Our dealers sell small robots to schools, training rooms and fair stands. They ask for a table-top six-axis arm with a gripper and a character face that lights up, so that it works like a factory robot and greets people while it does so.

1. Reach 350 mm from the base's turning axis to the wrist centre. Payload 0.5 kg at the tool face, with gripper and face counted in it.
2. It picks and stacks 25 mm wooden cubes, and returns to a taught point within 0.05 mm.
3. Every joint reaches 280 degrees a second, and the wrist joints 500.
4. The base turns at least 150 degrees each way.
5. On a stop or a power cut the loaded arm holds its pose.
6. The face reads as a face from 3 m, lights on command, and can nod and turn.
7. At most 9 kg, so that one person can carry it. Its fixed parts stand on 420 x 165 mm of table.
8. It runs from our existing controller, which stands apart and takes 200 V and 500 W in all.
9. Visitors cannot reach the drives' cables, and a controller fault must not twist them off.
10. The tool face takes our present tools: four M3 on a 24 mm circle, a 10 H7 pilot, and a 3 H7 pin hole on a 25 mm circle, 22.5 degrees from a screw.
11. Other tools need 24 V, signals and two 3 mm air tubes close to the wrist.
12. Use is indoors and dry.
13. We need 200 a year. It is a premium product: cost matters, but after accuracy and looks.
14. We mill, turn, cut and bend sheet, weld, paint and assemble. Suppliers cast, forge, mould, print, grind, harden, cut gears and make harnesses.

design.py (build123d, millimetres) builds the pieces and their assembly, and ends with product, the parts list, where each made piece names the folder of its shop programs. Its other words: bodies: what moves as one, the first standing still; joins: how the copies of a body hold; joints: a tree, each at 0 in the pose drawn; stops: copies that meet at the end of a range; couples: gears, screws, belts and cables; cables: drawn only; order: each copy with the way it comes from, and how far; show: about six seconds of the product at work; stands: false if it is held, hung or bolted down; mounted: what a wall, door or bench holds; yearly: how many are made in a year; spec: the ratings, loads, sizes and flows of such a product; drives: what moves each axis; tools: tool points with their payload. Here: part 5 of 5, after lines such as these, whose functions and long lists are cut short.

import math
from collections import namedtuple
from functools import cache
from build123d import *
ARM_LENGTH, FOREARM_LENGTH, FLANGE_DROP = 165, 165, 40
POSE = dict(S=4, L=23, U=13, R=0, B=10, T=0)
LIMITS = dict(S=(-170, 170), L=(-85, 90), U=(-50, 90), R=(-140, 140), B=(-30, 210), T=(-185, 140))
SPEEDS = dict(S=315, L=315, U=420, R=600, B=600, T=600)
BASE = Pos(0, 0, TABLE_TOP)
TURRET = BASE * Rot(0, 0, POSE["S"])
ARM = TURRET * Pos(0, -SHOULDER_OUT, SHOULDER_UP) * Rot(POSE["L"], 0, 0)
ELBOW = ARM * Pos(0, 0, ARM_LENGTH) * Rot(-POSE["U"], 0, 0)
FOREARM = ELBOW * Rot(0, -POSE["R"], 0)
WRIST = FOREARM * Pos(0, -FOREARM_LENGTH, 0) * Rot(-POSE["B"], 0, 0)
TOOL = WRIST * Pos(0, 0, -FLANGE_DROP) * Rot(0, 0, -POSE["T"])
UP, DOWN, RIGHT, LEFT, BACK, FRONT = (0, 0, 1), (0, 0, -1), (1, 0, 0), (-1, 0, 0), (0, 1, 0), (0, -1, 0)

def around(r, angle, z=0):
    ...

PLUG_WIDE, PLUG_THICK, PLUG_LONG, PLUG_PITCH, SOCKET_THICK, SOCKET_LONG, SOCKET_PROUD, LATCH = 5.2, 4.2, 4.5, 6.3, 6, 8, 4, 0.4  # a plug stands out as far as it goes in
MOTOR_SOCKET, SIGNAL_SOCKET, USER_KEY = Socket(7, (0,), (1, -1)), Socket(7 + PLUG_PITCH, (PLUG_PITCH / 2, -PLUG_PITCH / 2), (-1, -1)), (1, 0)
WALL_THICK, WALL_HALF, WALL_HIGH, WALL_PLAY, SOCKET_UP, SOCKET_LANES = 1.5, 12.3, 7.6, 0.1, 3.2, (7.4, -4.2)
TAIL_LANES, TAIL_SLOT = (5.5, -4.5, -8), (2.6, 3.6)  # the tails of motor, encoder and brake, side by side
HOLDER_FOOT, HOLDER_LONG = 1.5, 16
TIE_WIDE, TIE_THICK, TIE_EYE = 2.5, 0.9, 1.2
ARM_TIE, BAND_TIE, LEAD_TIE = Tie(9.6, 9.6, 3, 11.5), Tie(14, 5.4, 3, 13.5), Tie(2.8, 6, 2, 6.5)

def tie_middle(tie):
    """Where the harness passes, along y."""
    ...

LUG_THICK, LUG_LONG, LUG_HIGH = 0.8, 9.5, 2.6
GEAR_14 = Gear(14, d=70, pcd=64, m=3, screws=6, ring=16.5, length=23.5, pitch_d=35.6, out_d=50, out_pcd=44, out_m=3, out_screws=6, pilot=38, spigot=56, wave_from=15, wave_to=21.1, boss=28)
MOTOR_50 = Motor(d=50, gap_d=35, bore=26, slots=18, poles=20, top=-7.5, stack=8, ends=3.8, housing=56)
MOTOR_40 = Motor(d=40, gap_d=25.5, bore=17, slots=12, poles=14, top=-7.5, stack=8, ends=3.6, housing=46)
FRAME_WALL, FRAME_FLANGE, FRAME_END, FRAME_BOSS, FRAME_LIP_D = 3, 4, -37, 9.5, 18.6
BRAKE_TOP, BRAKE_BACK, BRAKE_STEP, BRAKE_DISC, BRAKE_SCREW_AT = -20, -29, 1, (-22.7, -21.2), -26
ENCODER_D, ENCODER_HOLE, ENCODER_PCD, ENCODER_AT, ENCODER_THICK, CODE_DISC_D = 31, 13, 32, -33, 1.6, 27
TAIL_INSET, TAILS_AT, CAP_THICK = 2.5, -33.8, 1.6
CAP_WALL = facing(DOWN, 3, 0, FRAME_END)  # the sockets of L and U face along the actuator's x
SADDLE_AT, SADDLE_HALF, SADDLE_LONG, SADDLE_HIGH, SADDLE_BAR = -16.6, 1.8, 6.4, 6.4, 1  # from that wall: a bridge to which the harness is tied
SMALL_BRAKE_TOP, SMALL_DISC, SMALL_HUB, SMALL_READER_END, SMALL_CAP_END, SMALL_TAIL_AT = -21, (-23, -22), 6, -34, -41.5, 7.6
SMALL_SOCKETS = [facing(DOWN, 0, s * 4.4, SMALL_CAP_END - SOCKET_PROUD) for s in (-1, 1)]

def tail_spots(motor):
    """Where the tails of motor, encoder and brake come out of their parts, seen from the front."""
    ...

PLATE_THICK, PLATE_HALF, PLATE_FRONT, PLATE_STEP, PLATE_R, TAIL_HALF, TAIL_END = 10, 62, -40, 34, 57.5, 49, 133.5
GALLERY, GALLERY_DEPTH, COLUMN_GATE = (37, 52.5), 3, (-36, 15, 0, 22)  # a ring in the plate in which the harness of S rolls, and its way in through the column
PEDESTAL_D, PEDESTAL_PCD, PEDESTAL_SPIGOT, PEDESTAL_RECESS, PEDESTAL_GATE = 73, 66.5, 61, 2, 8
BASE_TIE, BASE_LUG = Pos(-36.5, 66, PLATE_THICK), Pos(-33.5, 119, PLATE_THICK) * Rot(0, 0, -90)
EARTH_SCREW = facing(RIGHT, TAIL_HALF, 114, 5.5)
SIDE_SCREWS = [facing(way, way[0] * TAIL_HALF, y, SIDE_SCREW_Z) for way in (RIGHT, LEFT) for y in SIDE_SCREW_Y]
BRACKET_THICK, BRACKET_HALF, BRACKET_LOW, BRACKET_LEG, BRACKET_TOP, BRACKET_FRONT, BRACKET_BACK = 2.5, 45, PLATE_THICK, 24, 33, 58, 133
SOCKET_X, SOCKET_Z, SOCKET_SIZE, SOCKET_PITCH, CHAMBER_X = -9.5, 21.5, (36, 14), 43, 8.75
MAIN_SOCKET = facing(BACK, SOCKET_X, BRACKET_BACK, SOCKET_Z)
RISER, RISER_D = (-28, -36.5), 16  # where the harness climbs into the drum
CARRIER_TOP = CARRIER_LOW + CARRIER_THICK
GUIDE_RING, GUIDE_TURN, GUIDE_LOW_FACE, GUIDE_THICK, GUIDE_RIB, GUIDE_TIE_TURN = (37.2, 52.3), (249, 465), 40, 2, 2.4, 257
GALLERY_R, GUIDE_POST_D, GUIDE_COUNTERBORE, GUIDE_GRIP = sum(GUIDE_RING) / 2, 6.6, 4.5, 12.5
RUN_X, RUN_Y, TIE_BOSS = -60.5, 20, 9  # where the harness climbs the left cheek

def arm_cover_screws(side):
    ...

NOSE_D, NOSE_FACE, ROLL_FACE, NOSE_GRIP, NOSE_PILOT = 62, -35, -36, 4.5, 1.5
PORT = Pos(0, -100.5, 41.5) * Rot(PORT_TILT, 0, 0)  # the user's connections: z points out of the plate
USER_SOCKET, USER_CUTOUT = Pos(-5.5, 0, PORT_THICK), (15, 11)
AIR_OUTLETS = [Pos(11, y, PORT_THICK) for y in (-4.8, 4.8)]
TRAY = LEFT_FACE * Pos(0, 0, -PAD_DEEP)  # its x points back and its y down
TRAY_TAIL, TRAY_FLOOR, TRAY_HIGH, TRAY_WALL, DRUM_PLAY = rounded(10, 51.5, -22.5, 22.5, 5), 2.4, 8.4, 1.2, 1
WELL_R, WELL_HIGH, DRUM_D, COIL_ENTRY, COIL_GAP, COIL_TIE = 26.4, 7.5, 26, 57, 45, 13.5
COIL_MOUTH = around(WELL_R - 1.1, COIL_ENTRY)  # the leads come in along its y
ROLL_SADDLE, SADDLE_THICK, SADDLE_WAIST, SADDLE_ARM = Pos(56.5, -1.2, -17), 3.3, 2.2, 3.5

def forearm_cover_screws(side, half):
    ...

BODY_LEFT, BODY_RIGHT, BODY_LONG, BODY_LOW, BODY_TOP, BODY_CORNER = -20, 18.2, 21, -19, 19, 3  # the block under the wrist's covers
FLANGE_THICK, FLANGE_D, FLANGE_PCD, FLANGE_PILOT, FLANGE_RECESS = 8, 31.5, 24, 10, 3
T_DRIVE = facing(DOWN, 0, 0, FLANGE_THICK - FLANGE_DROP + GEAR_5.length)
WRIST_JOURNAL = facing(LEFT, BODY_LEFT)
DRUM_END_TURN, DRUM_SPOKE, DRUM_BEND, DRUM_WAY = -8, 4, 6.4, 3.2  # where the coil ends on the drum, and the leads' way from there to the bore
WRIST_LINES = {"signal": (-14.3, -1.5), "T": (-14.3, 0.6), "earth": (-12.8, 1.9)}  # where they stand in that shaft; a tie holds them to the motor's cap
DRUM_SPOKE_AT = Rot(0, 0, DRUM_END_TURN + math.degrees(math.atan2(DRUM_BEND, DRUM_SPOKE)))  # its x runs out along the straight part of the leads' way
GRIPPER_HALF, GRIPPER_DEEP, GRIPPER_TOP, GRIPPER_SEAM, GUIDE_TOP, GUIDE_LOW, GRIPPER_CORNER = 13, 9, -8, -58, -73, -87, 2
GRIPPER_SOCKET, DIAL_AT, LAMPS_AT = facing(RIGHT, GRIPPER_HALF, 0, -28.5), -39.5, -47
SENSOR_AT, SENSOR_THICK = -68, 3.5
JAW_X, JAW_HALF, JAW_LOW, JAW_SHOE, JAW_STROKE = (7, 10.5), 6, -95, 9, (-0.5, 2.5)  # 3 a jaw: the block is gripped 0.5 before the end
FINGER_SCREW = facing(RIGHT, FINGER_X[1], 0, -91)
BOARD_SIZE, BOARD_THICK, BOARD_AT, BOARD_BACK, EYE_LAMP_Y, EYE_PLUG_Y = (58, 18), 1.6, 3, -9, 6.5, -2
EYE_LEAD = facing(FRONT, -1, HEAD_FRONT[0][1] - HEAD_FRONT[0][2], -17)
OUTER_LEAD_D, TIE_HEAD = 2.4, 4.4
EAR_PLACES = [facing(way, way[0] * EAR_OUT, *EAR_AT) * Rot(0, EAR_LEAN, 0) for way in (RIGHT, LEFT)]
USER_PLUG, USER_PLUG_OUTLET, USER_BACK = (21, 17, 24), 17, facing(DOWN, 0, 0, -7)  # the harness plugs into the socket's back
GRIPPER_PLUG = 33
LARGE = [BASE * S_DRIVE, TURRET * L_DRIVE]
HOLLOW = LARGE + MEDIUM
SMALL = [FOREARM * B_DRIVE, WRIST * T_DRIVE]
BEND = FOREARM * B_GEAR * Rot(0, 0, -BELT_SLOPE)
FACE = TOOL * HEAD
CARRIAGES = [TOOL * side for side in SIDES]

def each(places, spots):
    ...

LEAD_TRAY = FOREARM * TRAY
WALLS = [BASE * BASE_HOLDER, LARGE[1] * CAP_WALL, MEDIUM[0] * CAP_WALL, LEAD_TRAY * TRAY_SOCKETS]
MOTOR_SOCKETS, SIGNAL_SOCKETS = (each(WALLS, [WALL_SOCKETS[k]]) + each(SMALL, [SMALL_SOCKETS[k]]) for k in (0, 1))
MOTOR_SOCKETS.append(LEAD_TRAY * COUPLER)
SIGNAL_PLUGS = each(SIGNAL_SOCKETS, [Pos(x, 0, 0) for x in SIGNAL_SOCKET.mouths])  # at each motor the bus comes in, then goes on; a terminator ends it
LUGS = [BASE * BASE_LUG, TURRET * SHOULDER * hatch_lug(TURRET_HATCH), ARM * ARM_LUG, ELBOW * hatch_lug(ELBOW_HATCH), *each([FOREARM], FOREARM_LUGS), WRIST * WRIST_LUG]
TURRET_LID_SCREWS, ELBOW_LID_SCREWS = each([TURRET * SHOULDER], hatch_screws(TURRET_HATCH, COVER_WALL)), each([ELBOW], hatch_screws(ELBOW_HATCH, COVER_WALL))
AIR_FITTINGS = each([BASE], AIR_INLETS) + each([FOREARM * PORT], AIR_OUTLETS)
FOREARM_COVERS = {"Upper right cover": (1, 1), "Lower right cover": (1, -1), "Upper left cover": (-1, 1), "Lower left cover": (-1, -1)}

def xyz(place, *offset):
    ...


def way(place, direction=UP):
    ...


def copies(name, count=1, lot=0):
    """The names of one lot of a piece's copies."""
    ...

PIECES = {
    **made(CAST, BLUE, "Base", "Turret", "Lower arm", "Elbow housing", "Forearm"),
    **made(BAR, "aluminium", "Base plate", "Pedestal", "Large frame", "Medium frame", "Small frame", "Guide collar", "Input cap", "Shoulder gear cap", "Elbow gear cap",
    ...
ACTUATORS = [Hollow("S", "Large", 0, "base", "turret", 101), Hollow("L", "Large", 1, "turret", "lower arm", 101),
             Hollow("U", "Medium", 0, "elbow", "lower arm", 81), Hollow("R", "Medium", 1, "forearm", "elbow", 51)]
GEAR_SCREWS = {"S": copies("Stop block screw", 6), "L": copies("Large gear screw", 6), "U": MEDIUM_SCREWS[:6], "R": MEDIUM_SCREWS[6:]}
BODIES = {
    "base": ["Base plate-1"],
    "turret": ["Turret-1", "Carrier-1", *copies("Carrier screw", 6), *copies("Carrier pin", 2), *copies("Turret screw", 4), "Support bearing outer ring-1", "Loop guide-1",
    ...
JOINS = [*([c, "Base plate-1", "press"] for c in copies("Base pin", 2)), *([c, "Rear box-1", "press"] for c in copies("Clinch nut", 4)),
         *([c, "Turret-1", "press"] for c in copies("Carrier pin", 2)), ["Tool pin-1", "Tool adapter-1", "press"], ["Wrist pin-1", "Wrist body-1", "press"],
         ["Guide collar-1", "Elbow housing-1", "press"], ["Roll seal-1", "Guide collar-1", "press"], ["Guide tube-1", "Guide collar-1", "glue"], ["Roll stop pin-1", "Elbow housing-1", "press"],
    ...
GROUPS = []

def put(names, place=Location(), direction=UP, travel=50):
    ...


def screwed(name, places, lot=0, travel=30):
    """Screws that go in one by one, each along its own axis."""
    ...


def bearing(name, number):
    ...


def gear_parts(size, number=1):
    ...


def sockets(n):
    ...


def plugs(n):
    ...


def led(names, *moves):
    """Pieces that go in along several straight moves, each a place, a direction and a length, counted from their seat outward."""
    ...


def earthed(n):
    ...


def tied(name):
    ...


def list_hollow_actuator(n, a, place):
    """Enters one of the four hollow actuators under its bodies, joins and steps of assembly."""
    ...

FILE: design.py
def list_small_motor(n, axis, fixed, place):
    frame, stator, shaft, rotor, washer, brake, disc, hub, magnet, reader, cap = (f"Small {part}-{n + 1}" for part in (
        "frame", "stator", "shaft", "rotor", "wave washer", "brake", "brake disc", "brake hub", "encoder hub", "encoder reader", "cap"))
    outers, inners, coils, cups, screws = (copies(f"Small {part}", 2, n) for part in ("bearing outer ring", "bearing inner ring", "winding", "end cup", "cap screw"))
    BODIES[fixed] += [frame, stator, *coils, *cups, washer, brake, reader, cap, *screws, *outers]
    BODIES[f"{axis} rotor"][:0] = [shaft, rotor, hub, disc, magnet, *inners]
    JOINS.extend([*([c, frame, "glue"] for c in (stator, brake, outers[0])), *([c, shaft, "glue"] for c in (rotor, hub, magnet)), *([c, shaft, "press"] for c in inners)])
    GROUPS.append({"group": f"{axis} shaft", "steps": [{"put": [shaft]}, put(bearing("Small", 2 * n + 1), place, DOWN)]})
    GROUPS.append({"group": f"{axis} cap", "steps": [{"put": [cap]}, put(sockets(n + 4), place, travel=20)]})
    GROUPS.append({"group": f"{axis} motor", "steps": [
        {"put": [frame]}, put([stator, *coils, *cups], place, DOWN), put(f"@{axis} shaft", place),
        *(put(c, place, DOWN) for c in (washer, bearing("Small", 2 * n + 2), rotor, hub, [brake, disc], magnet, reader, f"@{axis} cap", screws)),
        put(gear_parts("Small") if axis == "T" else "Motor pulley-1", place)]})


SHAFTS = {"S": "Hollow shaft-1", "L": "Hollow shaft-2", "U": "Elbow shaft-1", "R": "Roll shaft-1"}
CAPS = {"S": "Base encoder cap-1", "L": "Large encoder cap-1", "U": "Medium encoder cap-1", "R": "Roll encoder cap-1"}
SOCKET_WALLS = ["Socket holder-1", CAPS["L"], CAPS["U"], "Lead tray-1", "Small cap-1", "Small cap-2"]
MOTOR_LINKS, EARTHED_LINKS = ["base", "turret", "elbow", "forearm", "forearm", "wrist"], ["base", "turret", "lower arm", "elbow", "forearm", "forearm", "wrist"]
for number, actuator in enumerate(ACTUATORS):
    list_hollow_actuator(number, actuator, HOLLOW[number])
list_small_motor(0, "B", "forearm", SMALL[0])
list_small_motor(1, "T", "wrist", SMALL[1])
for number, wall in enumerate(SOCKET_WALLS):
    BODIES[MOTOR_LINKS[number]] += sockets(number) + plugs(number)
    motor, twin = sockets(number)
    JOINS.extend([*([c, wall, "snap"] for c in (motor, twin)), *([plug, socket, "snap"] for plug, socket in zip(plugs(number), (motor, twin, twin)))])
for number, link in enumerate(EARTHED_LINKS):
    BODIES[link] += [f"Earth lug-{number + 1}", f"Earth screw-{number + 1}"]

# ---------------------------------------------------------------- the product: joints and drives

AXES = {"S": ("base", "turret", LARGE[0] * Pos(0, 0, GEAR_14.ring), UP), "L": ("turret", "lower arm", ARM, RIGHT), "U": ("lower arm", "elbow", ELBOW, LEFT),
        "R": ("elbow", "forearm", FOREARM * Pos(0, ROLL_FACE, 0), FRONT), "B": ("forearm", "wrist", WRIST, LEFT), "T": ("wrist", "tool", TOOL, DOWN)}
TORQUES = dict(S=(10, 36), L=(10, 36), U=(4.5, 9.9), R=(3.5, 8.3), B=(1.05, 3), T=(0.4, 0.9))  # rated and peak, N m after the gear
ROTORS = {**{f"{a.axis} rotor": (a.fixed, place) for a, place in zip(ACTUATORS, HOLLOW)}, "B input": ("forearm", BEND), "B rotor": ("forearm", SMALL[0]), "T rotor": ("wrist", SMALL[1])}
JOINTS = [
    *({"name": n, "type": "hinge", "on": on, "moves": moves, "at": xyz(place), "axis": way(place, axis), "range": [end - POSE[n] for end in LIMITS[n]]} for n, (on, moves, place, axis) in AXES.items()),
    *({"name": n, "type": "hinge", "on": on, "moves": n, "at": xyz(place), "axis": way(place)} for n, (on, place) in ROTORS.items()),
    *({"name": n, "type": "slide", "on": "tool", "moves": n, "at": xyz(p, JAW_X[0], 0, GUIDE_LOW), "axis": way(p, RIGHT), "range": [0, JAW_STROKE[1]]}
      for n, p in zip(("right jaw", "left jaw"), CARRIAGES))]  # the block bars the last 0.5 of the jaws' 3
COUPLES = [
    *({"follows": f"{a.axis} rotor", "drive": a.axis, "ratio": a.ratio, "unit": True,
       "between": [f"{a.size} {part}-{a.lot + 1}" for part in ("wave generator", "circular spline" if a.output == AXES[a.axis][1] else "flexspline")]} for a in ACTUATORS),
    {"follows": "B input", "drive": "B", "ratio": 51, "between": ["Bend wave generator-1", "Bend circular spline-1"], "unit": True},
    {"follows": "B rotor", "drive": "B input", "between": ["Motor pulley-1", "Input pulley-1"], "belt": "Belt-1"},
    {"follows": "T rotor", "drive": "T", "ratio": 51, "between": ["Small wave generator-1", "Small circular spline-1"], "unit": True},
    {"follows": "left jaw", "drive": "right jaw", "ratio": 1, "between": ["Left jaw-1", "Right jaw-1"], "unit": True}]
MOTORS = {**{a.axis: (a.size, a.lot + 1) for a in ACTUATORS}, "B": ("Small", 1), "T": ("Small", 2)}
# Through their gearing the brakes hold 30 N m at S and L, 12 at U, 7.6 at R, 1.5 at B and 1 at T.
DRIVES = [*({"joint": n, "by": [f"{size} stator-{k}", f"{size} rotor-{k}"], "rated": TORQUES[n][0], "peak": TORQUES[n][1], "speed": SPEEDS[n], "brake": True} for n, (size, k) in MOTORS.items()),
          {"joint": "right jaw", "by": ["Gripper case-1", "Right jaw-1"], "rated": 20, "peak": 20, "speed": 35}]

# ---------------------------------------------------------------- the product: order of assembly

PORT_FACE = FOREARM * PORT
WRIST_ASIDE = 4  # without its stop screw the wrist is 42 wide in an opening of 45: its dowel passes 1.5 from the gear, and its block 1.5 from the cast cheek
ORDER = [
    *GROUPS,
    {"group": "inlets", "steps": [{"put": ["Connector bracket-1"]}, put(copies("Air fitting", 2), MAIN_SOCKET), put(copies("Air nut", 2), MAIN_SOCKET, DOWN, 15)]},
    {"group": "port", "steps": [{"put": ["Port plate-1"]}, put("User socket-1", PORT_FACE), put(copies("Air fitting", 2, 1), PORT_FACE), put(copies("Air nut", 2, 1), PORT_FACE, DOWN),
                                put("User lead plug-1", PORT_FACE, DOWN)]},
    {"group": "box", "steps": [{"put": ["Rear box-1"]}, put(copies("Clinch nut", 4), direction=LEFT, travel=10), put("Box lid-1", direction=RIGHT), put(copies("Lid screw", 4), direction=RIGHT)]},
    {"group": "pinned turret", "steps": [{"put": ["Turret-1"]}, put(copies("Carrier pin", 2), direction=DOWN), put(copies("Stop pad", 2), TURRET, LEFT), put(bearing("Support", 1), TURRET, LEFT)]},
    {"group": "stop ring", "steps": [{"put": ["Stop block-1"]}, put(copies("Post pad", 2))]},
    {"group": "turret", "steps": [
        {"put": ["Pedestal-1"]}, put("@S actuator"), put("@stop ring"), put(GEAR_SCREWS["S"]), put("Carrier-1"), put(copies("Carrier screw", 6)), put("@pinned turret"),
        put(copies("Turret screw", 4), direction=DOWN), put("Loop guide-1", direction=DOWN, travel=70), put(copies("Loop guide screw", 3), direction=DOWN),
        put("@L actuator", TURRET, RIGHT, 80), put(GEAR_SCREWS["L"], TURRET, RIGHT), tied("Guide tie-1")]},
    {"group": "input shaft", "steps": [{"put": ["Input shaft-1"]}, put(bearing("Small", 5), BEND, DOWN)]},
    {"group": "B gear", "steps": [{"put": ["Input cap-1"]}, put("@input shaft", BEND), put("Small wave washer-3", BEND, DOWN), put(bearing("Small", 6), BEND, DOWN),
                                  put(gear_parts("Bend"), BEND), put("Input pulley-1", BEND, DOWN)]},
    {"group": "wrist body", "steps": [{"put": ["Wrist body-1"]}, put("Wrist pin-1", WRIST, RIGHT)]},
    {"group": "wrist stop", "steps": [{"put": ["Wrist stop screw-1"]}, put("Stop sleeve-1", WRIST, LEFT)]},
    {"group": "tool flange", "steps": [{"put": ["Tool flange-1"]}, put("Flange stop pin-1", TOOL), put("Flange stop sleeve-1", TOOL)]},
    {"group": "roll stop", "steps": [{"put": ["Roll stop-1"]}, put(copies("Roll stop pad", 2), FOREARM, BACK)]},
    {"group": "forearm", "steps": [
        {"put": ["Forearm-1"]}, put("@R actuator", FOREARM, BACK, 85), *(put(c, FOREARM, BACK) for c in (GEAR_SCREWS["R"], "@roll stop", copies("Roll stop screw", 3))),
        put("@B gear", FOREARM, RIGHT), put(copies("Bend gear screw", 6), FOREARM, RIGHT), led(["@wrist body"], (FOREARM, LEFT, WRIST_ASIDE), (FOREARM, FRONT, 70)),
        put(copies("Wrist screw", 6), FOREARM, LEFT, 60), *(put(c, FOREARM, LEFT) for c in (
            "@wrist stop", copies("Bend stop pin", 2), bearing("Bend support", 1), "Wrist journal-1", copies("Wrist journal screw", 3), "Wrist liner-1", "Lead tray-1", copies("Tray screw", 2))),
        put("@B motor", FOREARM, RIGHT, 60), put(copies("Bend motor screw", 2), FOREARM, RIGHT),
        {"put": ["Belt-1"], "in_place": "wound"},  # looped over the small pulley and slid onto the large one
        # The wrist's three leads are a loom of their own. They go in through the drum while the motor's bore is still open, and are then coiled into the tray.
        put("@T motor", WRIST, DOWN, 60), put("Flange stop spacer-1", WRIST, DOWN), put(copies("Small gear screw", 4), WRIST, DOWN), put(plugs(5), WRIST), *earthed(6), tied("Wrist tie-1"), put("Wrist chin-1", WRIST, DOWN),
        put(copies("Wrist chin screw", 2), WRIST, DOWN), put("Wrist cap-1", WRIST), put(copies("Wrist cap screw", 2), WRIST), put("@tool flange", TOOL, DOWN),
        put(copies("Flange screw", 4), TOOL, DOWN), led([*sockets(3), "Motor socket-7"], (WALLS[3], LEFT, 7), (WALLS[3], UP, 15)),
        put("Lead tie-1", FOREARM, LEFT), put("Lead tie screw-1", FOREARM, LEFT)]},
    {"group": "elbow", "steps": [
        {"put": ["Elbow housing-1"]}, put(bearing("Support", 2), ELBOW, LEFT), put(copies("Elbow stop pad", 2), ELBOW, LEFT),
        *(put(f"{n}-1", ELBOW, FRONT, 70) for n in ("Roll stop pin", "Guide collar", "Guide tube", "Roll seal")), put("@forearm", ELBOW, FRONT, 70), put(copies("Roll screw", 6), ELBOW, BACK, 80),
        put("@U actuator", ELBOW, RIGHT, 80), put(GEAR_SCREWS["U"], ELBOW, RIGHT)]},
    {"group": "face", "steps": [{"put": ["Face plate-1"]}, put(copies("Lens", 2), FACE, DOWN), put("Eye board-1", FACE, DOWN), put(copies("Board screw", 2), FACE, DOWN)]},
    # The finished, tested harness is laid on the plate first, and the column goes on over it. Its plugs are led up the riser, and the band is tied to the guide, as the turret comes down.
    {"put": ["Base plate-1"]}, put(copies("Base pin", 2)), put("@inlets"), put(copies("Tab screw", 4)), put("Main socket-1"), put(copies("Socket screw", 2), MAIN_SOCKET),
    put("Band tie-1"), put("Tie screw-1"), *earthed(0), put("Socket holder-1"), put(copies("Holder screw", 2)),
    put("Base-1"), put(copies("Base screw", 4), direction=DOWN), put("Earth washer-1", EARTH_SCREW), put("Earth screw-8", EARTH_SCREW), put("@turret"), put(copies("Pedestal screw", 6), direction=DOWN),
    led(sockets(0), (WALLS[0], LEFT, 7), (WALLS[0], UP, 40)), led(plugs(0), (WALLS[0], RIGHT, 6), (WALLS[0], UP, 40)), put("Tail cover-1"), *screwed("Side screw", SIDE_SCREWS),
    put("Lower arm-1", ARM, UP, 100), put("Shoulder gear cap-1", ARM, RIGHT), put(copies("Shoulder screw", 6), ARM, RIGHT), put("Journal-1", ARM, LEFT), put(copies("Journal screw", 4), ARM, LEFT),
    put("@elbow", ARM, UP, 100), put("Elbow gear cap-1", ARM, RIGHT), put(copies("Elbow screw", 6), ARM, RIGHT), put("Journal-2", ARM, LEFT), put(copies("Journal screw", 4, 1), ARM, LEFT),
    put(copies("Journal liner", 2), ARM, LEFT), put(["Shoulder stop pin-1", "Elbow stop pin-1"], ARM, LEFT),
    # With the links joined and every lid still off, the plugs are drawn one after another through both journals and the roll tube, and the air tubes last. Each link is then plugged, earthed, tied and shut.
    led(plugs(1), (WALLS[1], RIGHT, 12), (TURRET, BACK, 50)), *earthed(1), tied("Saddle tie-1"), put("Turret lid-1", TURRET * Rot(25, 0, 0), BACK, 20),
    *screwed("Turret lid screw", TURRET_LID_SCREWS, travel=10), put(copies("Cable tie", 2), ARM, LEFT), put(copies("Tie screw", 3)[1:], ARM, LEFT), *earthed(2),
    put(plugs(2), ELBOW, BACK), *earthed(3), tied("Saddle tie-2"), put("Elbow lid-1", ELBOW, BACK), *screwed("Elbow lid screw", ELBOW_LID_SCREWS),
    *(led([c], (FOREARM, LEFT, PLUG_LONG + 0.2), (FOREARM, (0, 1, 1), 5), (FOREARM, LEFT, 30)) for c in ("Motor plug-5", "Signal plug-10", "Signal plug-9")), led([*plugs(3), "Motor plug-7"], (WALLS[3], RIGHT, 6), (WALLS[3], UP, 15)),
    *earthed(4), *earthed(5), tied("Roll tie-1"), put("@port", PORT_FACE), put(copies("Port screw", 4), PORT_FACE),
    put("Right arm cover-1", ARM, RIGHT), put("Left arm cover-1", ARM, LEFT), *screwed("Arm cover screw", each([ARM], arm_cover_screws(1) + arm_cover_screws(-1)), travel=10),
    *(put(f"{n}-1", FOREARM, (side, 0, 0)) for n, (side, half) in FOREARM_COVERS.items()),
    *screwed("Forearm cover screw", [FOREARM * p for cover in FOREARM_COVERS.values() for p in forearm_cover_screws(*cover)], travel=10),
    put("@box", travel=70), put(copies("Foot screw", 4)),
    {"group": "adapter", "steps": [{"put": ["Tool adapter-1"]}, put("Tool pin-1", TOOL)]}, put("@adapter", TOOL, DOWN), put(copies("Adapter screw", 4), TOOL, DOWN),
    put(["Gripper case-1", "Gripper panel-1", "Gripper guide-1", "Right jaw-1", "Left jaw-1"], TOOL, DOWN, 15), put(copies("Gripper screw", 2), TOOL, BACK),
    put(copies("Jaw sensor", 2), TOOL, RIGHT), put(copies("Sensor screw", 4) + copies("Guide end screw", 2), TOOL, RIGHT),
    put(["Gripper plug-1", "Gripper plug nut-1"], TOOL, RIGHT), put("User plug-1", PORT_FACE),
    put(copies("Finger", 2), TOOL, DOWN, 15), *screwed("Finger screw", each(CARRIAGES, [FINGER_SCREW])), put("Glove-1", TOOL, RIGHT),
    put("Head bracket-1", TOOL, FRONT), put(copies("Bracket screw", 2), TOOL, FRONT), put("Head shell-1", FACE, BACK, 20), put(copies("Head screw", 2), FACE, BACK), put("Eye tie-1", FACE, BACK, 20), put("Hood-1", FACE, BACK, 20),
    *(step for n in ("Ear mount", "Ear", "Ear washer", "Ear screw washer", "Ear screw") for step in screwed(n, each([FACE], EAR_PLACES), travel=20)), put("@face", FACE), put("Block-1", TOOL, FRONT)]

# ---------------------------------------------------------------- the product: cables
# Supply, all from the controller in its cabinet (200 to 230 V, 0.5 kVA), which holds the breaker and a fuse for each rail. Each chamber of the base's socket has 20 contacts.
# The power chamber uses 19:
#   six servo amplifiers, 280 V DC link: S and L 0.6 A (1.8 A peak), U and R 0.3 A (0.9 A), B and T 0.1 A (0.3 A). One lead to each motor's plug, that of T through the wrist's coupler:
#     three finely stranded 0.14 mm2 cores, 2 A, in 300 V ETFE, a served screen that bears twisting and is earthed at the base, and an ETFE jacket. No low-voltage core lies inside a screen.
#   protective earth: 1 mm2 from lug to lug over base, turret, lower arm, elbow, forearm and wrist, 0.03 ohm in all. Each lug has its own screw on a bare, machined face.
# The low-voltage chamber uses 18:
#   the signal leads, two 0.14 and four 0.08 mm2 ETFE cores, from twin socket to twin socket over S, L, U, R, B and T, where a terminator ends the bus:
#     5 V encoder rail, 0.5 A (60 mA each), an RS-485 pair, and the switched 24 V brake rail, 1 A (S and L 0.17 A, U and R 0.13 A, B and T 0.06 A).
#   24 V user rail, 1.5 A, two outputs, two inputs: the user lead to the socket on the forearm, and from there the tool lead to the gripper (0.14 A, 1.2 A for 50 ms).
#   The two jaw sensors (two inputs) share one thin 24 V lead, and the eye board (one output, 11 mA) has another. They hang to the table, with slack for the work in front only,
#     and go on beside the controller's cable; here they end at the socket
# The stop button on the pendant opens the amplifiers' two contactors and the brake rail, so that the springs shut all six brakes. The encoders count turns without power.
# The lines lie loose and greased in a braided sleeve, and are tied on both sides of every joint; the eight that pass R fill 41 % of its tube, and twist over 130 mm.

LINKS = {"base": BASE, "turret": TURRET, "lower arm": ARM, "elbow": ELBOW, "forearm": FOREARM, "wrist": WRIST, "tool": TOOL}
LEAD_D, BEND_RATIO, BUNDLE_PITCH, CONTACT_PITCH = 2, 3.1, 3.1, 2.5
Cable = namedtuple("Cable", "d cores colour")
MOTOR_LEAD, SIGNAL_LEAD, USER_LEAD, EARTH_WIRE, AIR_TUBE = Cable(LEAD_D, 3, "orange"), Cable(LEAD_D, 6, "grey"), Cable(LEAD_D, 6, "black"), Cable(1.7, 1, "green"), Cable(3, 0, "white")
TAILS = [Cable(1.2, 3, "orange"), Cable(1.2, 4, "grey"), Cable(1.2, 2, "grey")]  # flat: of motor, encoder and brake
TOOL_LEAD, SENSOR_LEAD, LAMP_LEAD = Cable(5, 4, "#202124"), Cable(OUTER_LEAD_D, 4, "#202124"), Cable(OUTER_LEAD_D, 2, "#202124")
# Each line's place: lane and layer in the band, in the bundle at the shoulder and up the arm, and at the elbow's saddle; its angle in the guide tube; its place in the roll tie.
BAND = {"L": (3, 0), "U": (2, 0), "R": (1, 0), "B": (0, 0), "T": (-1, 0), "user": (-2, 0), "signal": (-3, 0), "air 1": (1.5, 1), "earth": (0, 1), "air 2": (-1.5, 1)}
BAND_LAYERS = (1.1, 3.8)
BUNDLE = {"U": (1, 1), "R": (0, 1), "B": (-1, 1), "T": (-1, 2), "air 1": (1, 2), "air 2": (0, 2), "user": (1, 0), "earth": (0, 0), "signal": (-1, 0)}
ELBOW_SLOTS = {"air 2": (1.5, 0), "user": (0.5, 0), "signal": (-0.5, 0), "air 1": (-1.5, 0), "T": (1.5, 1), "R": (0.5, 1), "earth": (-0.5, 1), "B": (-1.5, 1)}
TUBE_R, TUBE_TURNS = 3.3, {"signal": 25, "air 1": 80, "B": 132, "T": 180, "earth": 228, "air 2": 280, "user": 335}
ROLL_SLOTS = {"T": (0, 0.5), "B": (1, 0.5), "earth": (2, 0.5), "R": (0, -0.5), "signal": (1, -0.5), "user": (2, -0.5)}
WRIST_SLOTS = {"earth": (3.4, (-1.9, -2), -0.2), "T": (5.3, (-3.3, -0.2), 1.8), "signal": (7.3, (-2.9, 1.7), -1.9)}  # height in the coil; place in the drum's bore; height at its inner end
LOOP_TURN, FUNNEL_Y, COIL_STEPS = 371, -24.8, 12
IN, OUT = 0, 1  # the two plugs of a twin socket


def on(body, *points, place=None, radius=0):
    """Corners of a cable, in a link's coordinates or in a place's."""
    return [(body, ((place or LINKS[body]) * Pos(p)).position, radius) for p in points]


def polar(r, angle, z):
    return around(r, angle, z).position


def reach(kind):
    """What a square bend takes of each of its legs."""
    return BEND_RATIO * kind.d + 0.1


def from_socket(chamber, column, row):
    x, z = SOCKET_X + chamber * CHAMBER_X + column * CONTACT_PITCH, SOCKET_Z + row * CONTACT_PITCH
    return on("base", (x, BRACKET_BACK - 12, z), (x, BRACKET_BACK - 19, z))


def plug_end(n, kind, which=IN):
    """The last corner before a motor's plug, and the plug's back."""
    place = MOTOR_SOCKETS[n] if kind is MOTOR_LEAD else SIGNAL_PLUGS[2 * n + which]
    return on((*MOTOR_LINKS, "forearm")[n], (0, 0, PLUG_LONG + reach(kind)), (0, 0, PLUG_LONG), place=place)


def out_of_trench(kind, which=IN):
    """From the back of a plug of S, straight back on its way out of the plate's trench."""
    body, back, _ = plug_end(0, kind, which)[1]
    return [(body, back + Vector(0, y, 0), 0) for y in (0, 3)]


def lug_end(n, side, lead_in=reach(EARTH_WIRE)):
    return on(EARTHED_LINKS[n], *((LUG_LONG + x, side * EARTH_WIRE.d / 2, LUG_HIGH / 2) for x in (lead_in, 0)), place=LUGS[n])


def band_start(name, y=82):
    lane, layer = BAND[name]
    x, _, z = (BASE_TIE * tie_middle(BAND_TIE)).position
    return Vector(x - lane * LEAD_D, y, z - BAND_TIE.high / 2 + BAND_LAYERS[layer])


def wound(body, step, *points, place=None):
    """Corners, a step of angle apart, that round off into a ring or a coil through points (r, angle, z)."""
    return [corner for r, angle, z in points for corner in on(body, polar(r / math.cos(math.radians(step / 2)), angle, z), place=place, radius=0.93 * r)]


def through_base(name, y=82):
    """From the tail, down into the plate's ring, over the loop, back under the guide and up the riser."""
    (lane, layer), start = BAND[name], band_start(name, y)
    r, riser = GALLERY_R + lane * LEAD_D, math.degrees(math.atan2(*RISER[::-1])) - 3.5 * layer
    low, high = PLATE_THICK - GALLERY_DEPTH + BAND_LAYERS[layer], GUIDE_LOW_FACE - BAND_LAYERS[layer]
    loop, far, turn = dict(radius=(high - low) / 2), r / math.cos(math.radians(15)) + 1 - lane / 2, LOOP_TURN - math.degrees(BAND_LAYERS[layer] / r)
    return (on("base", start, (start.X, 1.41 * r + start.X, start.Z)) + wound("base", 30, (r, 150, start.Z), *((r, a, low) for a in range(180, 331, 30)))
            + on("base", polar(far, turn, low), **loop) + on("turret", polar(far, turn - POSE["S"], high), **loop)
            + wound("turret", 30, *((r, a - POSE["S"], high) for a in (330, 300))) + on("turret", polar(1.02 * r, 272, high), radius=0.5 * r)
            + on("turret", polar(r + 0.3, GUIDE_TIE_TURN - 4, high), polar(r + 1.2, riser, high), polar(r + 1.2, riser, CARRIER_TOP + 7)))


def at_wall(n, *points):
    return on(MOTOR_LINKS[n], *points, place=WALLS[n])


def on_saddle(n, slot, x=None):
    """A corner in line with a place under the saddle's tie; without x, the one at which the line turns into the journal."""
    lane, layer = slot
    return at_wall(n, (-CAP_WALL.position.X + (1 - layer) * BUNDLE_PITCH if x is None else x, lane * BUNDLE_PITCH, SADDLE_HIGH + (layer + 0.5) * BUNDLE_PITCH))


def round_plug(n, kind, which=IN):
    """The slack loop before a plug of L or U, from its far corner on; the bus comes in round the lead in which it goes on."""
    side, lane, wider = (1, SOCKET_LANES[0], 0) if kind is MOTOR_LEAD else (-1, SOCKET_LANES[1] + SIGNAL_SOCKET.mouths[which], LEAD_D * (which == IN))
    x, y = SOCKET_PROUD + PLUG_LONG + reach(kind) + wider, side * (SOCKET_LANES[0] + 2 * reach(kind) + wider)
    return at_wall(n, (x, y, SOCKET_UP), (x, lane, SOCKET_UP)) + plug_end(n, kind, which)[1:]


def turn_back(n, kind, slot, side):
    """From under the saddle's tie, round toward the plugs."""
    x = SADDLE_AT - TIE_WIDE / 2 - reach(kind)
    return on_saddle(n, slot, x) + at_wall(n, (x, slot[0] * BUNDLE_PITCH + side * (2 * reach(kind) + 0.5), SADDLE_HIGH + (slot[1] + 0.5) * BUNDLE_PITCH))


def up_arm(name):
    """Out through the shoulder's journal, up under the left cover, and into the elbow's."""
    lane, layer = BUNDLE[name]
    path = [Vector(p) for p in ((0, 0, 0), (RUN_X, 0, 0), (RUN_X, RUN_Y, 50), (RUN_X, RUN_Y, 115), (RUN_X, 0, ARM_LENGTH), (0, 0, ARM_LENGTH))]
    legs = [(b - a).normalized() for a, b in zip(path, path[1:])]
    offset, corners = (legs[0].cross(legs[1]) * lane + legs[1] * (1 - layer)) * BUNDLE_PITCH, []
    for point, before, after in zip(path[1:], legs, legs[1:]):
        offset -= before * (offset.dot(before + after) / before.dot(before + after))
        corners.append(point + offset)
        offset -= after * offset.dot(after)
    return on_saddle(1, BUNDLE[name]) + on("lower arm", *corners)


def to_elbow(name):
    return through_base(name) + on_saddle(1, BUNDLE[name], SADDLE_AT - 5) + up_arm(name)


def in_tube(name, y):
    x, z, _ = polar(TUBE_R, TUBE_TURNS[name], 0) if name in TUBE_TURNS else (0, 0, 0)
    return x, y, z


def through_elbow(name):
    """From the saddle, in two layers round the elbow's motor, and into the guide tube."""
    y = FUNNEL_Y - ELBOW_SLOTS[name][1] * BUNDLE_PITCH
    return on_saddle(2, ELBOW_SLOTS[name], y - CAP_WALL.position.X) + on("elbow", in_tube(name, y))


def to_tube(name):
    return to_elbow(name) + on_saddle(2, ELBOW_SLOTS[name]) + through_elbow(name)


def past_roll_tie(name, x):
    """Out of the guide tube and to the left through the tie, as far as x."""
    column, row = ROLL_SLOTS[name]
    tie_x, y, z = (TRAY * ROLL_SADDLE * Pos((column + 0.6) * LEAD_D, row * LEAD_D)).position
    return on("forearm", in_tube(name, y), (tie_x + TIE_WIDE, y, z), (x, y, z))


def in_tray(name, *points):
    return on("forearm", *((u, v, WRIST_SLOTS[name][0]) for u, v in points), place=LEAD_TRAY)


def to_wrist(name, top):
    """Through the tray's tie, round the coil, along the drum's slot into its bore, and up past the motor."""
    (w, bore, z), drum = WRIST_SLOTS[name], WRIST * WRIST_JOURNAL * Pos(0, 0, BODY_LEFT - TRAY.position.X)
    step = (2 * 360 + DRUM_END_TURN + POSE["B"] - COIL_ENTRY) / COIL_STEPS
    outer, inner = WELL_R - LEAD_D / 2 - 0.2, DRUM_D / 2 + LEAD_D / 2
    radii = [outer - LEAD_D * k * step / 360 for k in range(COIL_STEPS // 2 + 1)]  # the first turn lies against the well's wall; the second falls to the drum
    radii += [radii[-1] + (inner - radii[-1]) * min(k / 4.5, 1) for k in range(1, COIL_STEPS // 2)]
    coil = [(r, COIL_ENTRY + (k + 0.5) * step, w) for k, r in enumerate(radii)]
    half = (180 - math.degrees(math.atan2(DRUM_SPOKE, DRUM_BEND))) / 2
    slot = [(Pos(DRUM_SPOKE, -DRUM_BEND) * around(DRUM_BEND / math.cos(math.radians(half / 2)), 90 - share * half, w)).position for share in (1.5, 0.5)]
    return (on("forearm", (0, -COIL_TIE - 4, w), place=LEAD_TRAY * COIL_MOUTH) + wound("forearm", step, *coil[:-4], place=LEAD_TRAY)
            + wound("wrist", step, *coil[-4:], place=drum * Rot(0, 0, -POSE["B"])) + on("wrist", *slot, (*bore, w), place=drum * DRUM_SPOKE_AT)
            + on("wrist", (*WRIST_LINES[name], z), (*WRIST_LINES[name], top)))


def over_plug(kind):
    return T_DRIVE.position.Z - SMALL_CAP_END + SOCKET_PROUD + PLUG_LONG + reach(kind)


def to_port(place, depth, kind):
    return on("forearm", (0, 0, -depth - reach(kind)), (0, 0, -depth), place=PORT_FACE * place)


def hollow_tail(n, k):
    """From a hollow actuator's motor (0), encoder (1) or brake (2) to the back of its socket."""
    body, place, (x, y), start = MOTOR_LINKS[n], HOLLOW[n], tail_spots(MOTOR_50 if n < 2 else MOTOR_40)[k], (BRAKE_TOP, ENCODER_AT - ENCODER_THICK, BRAKE_BACK)[k]
    end, bend = (SOCKET_PROUD - SOCKET_LONG, TAIL_LANES[k], SOCKET_UP), reach(TAILS[k])
    if n == 0:
        inside = [(x - 2, y, TAILS_AT)] if k == 1 else [(x, y, start), (x, y, TAILS_AT)]
        return on(body, *inside, (-PEDESTAL_D / 2 - 17, y, TAILS_AT), place=place) + at_wall(n, (-HOLDER_LONG - 2, *end[1:]), end)
    if n < 3:
        return on(body, (x, y, start), (x, y, FRAME_END - SOCKET_UP), place=place) + at_wall(n, end)
    corners = on(body, (x, y, start), (x, y, FRAME_END - bend), place=place)
    turn, edge, high = end[0] - bend - 1.5 * (2 - k), -WALL_HALF - 3.5, SOCKET_UP + 1.3 * (k - 1)
    return corners + at_wall(n, (25, -8 + 1.5 * k, high), (10, edge, high), (turn, edge, high), (turn, *end[1:]), end)


def small_tails(n):
    back, slant = SMALL_CAP_END - SOCKET_PROUD + SOCKET_LONG, SMALL_SOCKETS[1].position.Y
    ways = [[(0, -SMALL_TAIL_AT, SMALL_BRAKE_TOP), (0, -SMALL_TAIL_AT, BRAKE_BACK - 1.5), (0, -slant, back + 1.5), (0, -slant, back)], [(3, slant - 1, SMALL_READER_END), (3, slant - 1, back)],
            [(0, SMALL_TAIL_AT, BRAKE_BACK), (0, SMALL_TAIL_AT, BRAKE_BACK - 1.5), (0, slant, back + 1.5), (0, slant, back)]]
    return [lead(kind, on(MOTOR_LINKS[n + 4], *points, place=SMALL[n])) for kind, points in zip(TAILS, ways)]


def lead(kind, corners):
    """A cable that runs straight from corner to corner, and takes each with a radius of three diameters or more."""
    legs = [(b[1] - a[1]).normalized() for a, b in zip(corners, corners[1:])]
    through = [(*corners[0][:2], legs[0])]
    for (body, point, radius), before, after in zip(corners[1:], legs, legs[1:]):
        length = max(max(radius, BEND_RATIO * kind.d) * math.tan(math.radians(before.get_angle(after)) / 2), 1)
        through += [(body, point - before * length, before), (body, point + after * length, after)]
    through.append((*corners[-1][:2], legs[-1]))
    return cable(kind, [p for p, q in zip(through, through[1:]) if (q[1] - p[1]).length > 0.5] + through[-1:])


def draped(kind, points, first, last):
    """A cable that hangs free through points."""
    ways = [first] + [(b[1] - a[1]).normalized() for a, b in zip(points, points[2:])] + [last]
    return cable(kind, [(*p[:2], w) for p, w in zip(points, ways)])


def cable(kind, through):
    return {"d": kind.d, "cores": kind.cores, "finish": f"{kind.colour} rubber",
            "through": [[body, [round(v, 2) for v in point], [round(v, 4) for v in heading]] for body, point, heading in through]}


def over_table(x):
    """Along the table's left side and in through the back of the rear box, to the socket."""
    low = OUTER_LEAD_D / 2 + 0.1
    return on("base", (x - 20, -130, 22), (x - 62, -75, low), (x - 88, 20, low), (x - 92, 290, low), (x - 55, 350 - x, low), (-x - 3, 335, 4), (-x - 3, 270, 12), (-x - 3, BRACKET_BACK + 9, SOCKET_Z))


SOCKET_RUN = TRAY.position.X - TRAY_FLOOR - SOCKET_UP  # how far to the left the plugs on the tray lie
CABLES = [
    lead(MOTOR_LEAD, from_socket(-1, 2, 1.5) + out_of_trench(MOTOR_LEAD)[::-1]),
    lead(MOTOR_LEAD, from_socket(-1, -2, -0.5) + through_base("L") + at_wall(1, (-14, 20, 9)) + round_plug(1, MOTOR_LEAD)),
    lead(MOTOR_LEAD, from_socket(-1, -1, -0.5) + to_elbow("U") + on_saddle(2, (1, 2)) + turn_back(2, MOTOR_LEAD, (1, 2), 1) + round_plug(2, MOTOR_LEAD)),
    lead(MOTOR_LEAD, from_socket(-1, 0, -0.5) + to_tube("R") + past_roll_tie("R", SOCKET_RUN) + plug_end(3, MOTOR_LEAD)[1:]),
    lead(MOTOR_LEAD, from_socket(-1, 1, -0.5) + to_tube("B") + past_roll_tie("B", -25.5) + plug_end(4, MOTOR_LEAD)),
    lead(MOTOR_LEAD, from_socket(-1, 2, -0.5) + to_tube("T") + past_roll_tie("T", -18) + plug_end(6, MOTOR_LEAD)),
    lead(MOTOR_LEAD, on("forearm", *((0, 0, -SOCKET_LONG - z) for z in (0, 2.5)), place=MOTOR_SOCKETS[6]) + to_wrist("T", over_plug(MOTOR_LEAD)) + plug_end(5, MOTOR_LEAD)),

    lead(SIGNAL_LEAD, from_socket(1, 1, -0.5) + out_of_trench(SIGNAL_LEAD)[::-1]),
    lead(SIGNAL_LEAD, out_of_trench(SIGNAL_LEAD, OUT) + on("base", (7.4, 97, 11.5), (7.4, 106, 11.3), band_start("signal", 106)) + through_base("signal", 72)
         + at_wall(1, (-14, -22, 9)) + round_plug(1, SIGNAL_LEAD)),
    lead(SIGNAL_LEAD, (turn_back(1, SIGNAL_LEAD, BUNDLE["signal"], -1) + round_plug(1, SIGNAL_LEAD, OUT))[::-1] + up_arm("signal")
         + on_saddle(2, (-1, 2)) + turn_back(2, SIGNAL_LEAD, (-1, 2), -1) + round_plug(2, SIGNAL_LEAD)),
    lead(SIGNAL_LEAD, round_plug(2, SIGNAL_LEAD, OUT)[::-1] + at_wall(2, (-1, -20, 4)) + on_saddle(2, ELBOW_SLOTS["signal"], SADDLE_AT + 7) + through_elbow("signal")
         + past_roll_tie("signal", -18) + plug_end(3, SIGNAL_LEAD)),
    lead(SIGNAL_LEAD, plug_end(3, SIGNAL_LEAD, OUT)[1:] + on("forearm", (SOCKET_RUN, -101.7, 17.3), (SOCKET_RUN, -101.7, -11.2)) + plug_end(4, SIGNAL_LEAD)[1:]),
    lead(SIGNAL_LEAD, plug_end(4, SIGNAL_LEAD, OUT)[::-1] + in_tray("signal", (57, 11.8), (38, 12.2), (32.5, 9.1)) + to_wrist("signal", over_plug(SIGNAL_LEAD)) + plug_end(5, SIGNAL_LEAD)),

    lead(EARTH_WIRE, from_socket(-1, -2, -1.5)[:1] + on("base", (-23.3, 104, 15)) + lug_end(0, 1)),
    lead(EARTH_WIRE, lug_end(0, -1)[::-1] + on("base", (-31, 92, 19)) + through_base("earth", 76) + at_wall(1, (-12, 24, 11)) + lug_end(1, 1, 29)),
    lead(EARTH_WIRE, (turn_back(1, EARTH_WIRE, BUNDLE["earth"], 1) + at_wall(1, (-8, 20, 8)) + lug_end(1, -1, 27))[::-1] + up_arm("earth")[:3] + on("lower arm", (RUN_X + BUNDLE_PITCH, RUN_Y, 67))
         + lug_end(2, -1, 4)),
    lead(EARTH_WIRE, lug_end(2, 1)[::-1] + on("lower arm", (RUN_X + BUNDLE_PITCH, RUN_Y - 0.3, 76)) + up_arm("earth")[3:] + on_saddle(2, (0, 2)) + turn_back(2, EARTH_WIRE, (0, 2), -1)
         + at_wall(2, (4, -20, 14)) + lug_end(3, 1, 32)),
    lead(EARTH_WIRE, lug_end(3, -1, 30)[::-1] + at_wall(2, (6, -16, 11)) + on_saddle(2, ELBOW_SLOTS["earth"], SADDLE_AT + 6) + through_elbow("earth") + past_roll_tie("earth", -34)
         + lug_end(4, 0, 4)),
    lead(EARTH_WIRE, lug_end(5, 0)[1:] + in_tray("earth", (58, 11.6), (38, 12.6), (32.5, 9.1)) + to_wrist("earth", 35) + on("wrist", (-5, 12, 31)) + lug_end(6, 0, 8)),

    *(lead(kind, hollow_tail(n, k)) for n in range(4) for k, kind in enumerate(TAILS)), *small_tails(0), *small_tails(1),
    lead(USER_LEAD, from_socket(1, -2, 1.5) + to_tube("user") + past_roll_tie("user", -23) + on("forearm", (-23, -100, 21.5)) + to_port(USER_SOCKET * USER_BACK * Rot(180, 0, 0), PLUG_LONG, USER_LEAD)),
    *(lead(AIR_TUBE, on("base", (0, 0, -9), (0, 0, -20), place=inlet) + to_tube(name) + on("forearm", in_tube(name, -112)) + to_port(outlet, 9, AIR_TUBE))
      for name, inlet, outlet in zip(("air 1", "air 2"), AIR_FITTINGS, AIR_OUTLETS[::-1])),
    draped(TOOL_LEAD, on("forearm", (USER_PLUG[0] / 2 + 2.5, 0, USER_PLUG_OUTLET), place=PORT_FACE * USER_SOCKET)
           + on("forearm", (42, -110, 61), (88, -113, 66), (127, -117, 64), (155, -123, 49), (167, -131, 19), (163, -143, -14), (146, -154, -40))
           + on("tool", (119, 11, -21), (84, 4, -26), (GRIPPER_HALF + GRIPPER_PLUG, 0, GRIPPER_SOCKET.position.Z)), way(FOREARM, RIGHT), way(TOOL, LEFT)),
    draped(SENSOR_LEAD, on("tool", (GRIPPER_HALF + SENSOR_THICK / 2, GRIPPER_DEEP, SENSOR_AT), (13, 33, -71), (9, 68, -91), (0, 91, -118)) + over_table(0), way(TOOL, BACK), FRONT),
    draped(LAMP_LEAD, on("tool", (0, EYE_PLUG_Y, BOARD_BACK - BOARD_THICK), (-1, -13, -20), EYE_LEAD.position, place=FACE)
           + on("tool", (15, -78, -53), (10, -68, -66), (0, -47, -76), (-17, -8, -80), (-20, 18, -70), (-5, 31, -55), (0, 44, -64), (0, 54, -83), (0, 59, -107)) + over_table(-4),
           way(FACE, DOWN), FRONT)]


product = {
    "name": "A miniature six-axis arm with gripper and character head", "yearly": 200,
    "pieces": PIECES, "bodies": BODIES, "joins": JOINS, "joints": JOINTS, "couples": COUPLES, "drives": DRIVES, "cables": CABLES, "order": ORDER,
    "stops": [{"joint": "right jaw", "at": 0, "between": ["Finger-1", "Block-1"]}, {"joint": "right jaw", "at": JAW_STROKE[1], "between": ["Right jaw-1", "Gripper guide-1"]}],
    "tools": [{"on": "Tool flange-1", "at": xyz(TOOL), "payload_kg": 0.5}],
    "stands": False, "mounted": ["Base plate-1", "Rear box-1", *copies("Foot screw", 4)],
    "show": [{"light": True, "seconds": 0.4}, {"move": {"L": -25, "U": 5, "B": -30}, "seconds": 0.7}, {"move": {"S": -80, "T": 45}, "seconds": 0.9},
             {"move": {"S": 95, "T": -45}, "seconds": 1.2}, {"move": {"L": 10, "U": -3, "B": 13}, "seconds": 0.7}, {"move": {"right jaw": JAW_STROKE[1]}, "seconds": 0.3},
             {"move": {"right jaw": 0}, "seconds": 0.3}, {"move": {"S": 30, "L": -30, "U": 15, "R": 35, "B": 15, "T": 0}, "seconds": 0.9}, {"move": {"R": -35}, "seconds": 0.6},
             {"move": {"S": 0, "L": 0, "U": 0, "R": 0, "B": 0}, "seconds": 0.9}],
    "spec": {"grams": 8050, "volts": 200, "watts": 500, "mates": [["Tool flange-1", f"PCD {FLANGE_PCD}"]]},
}
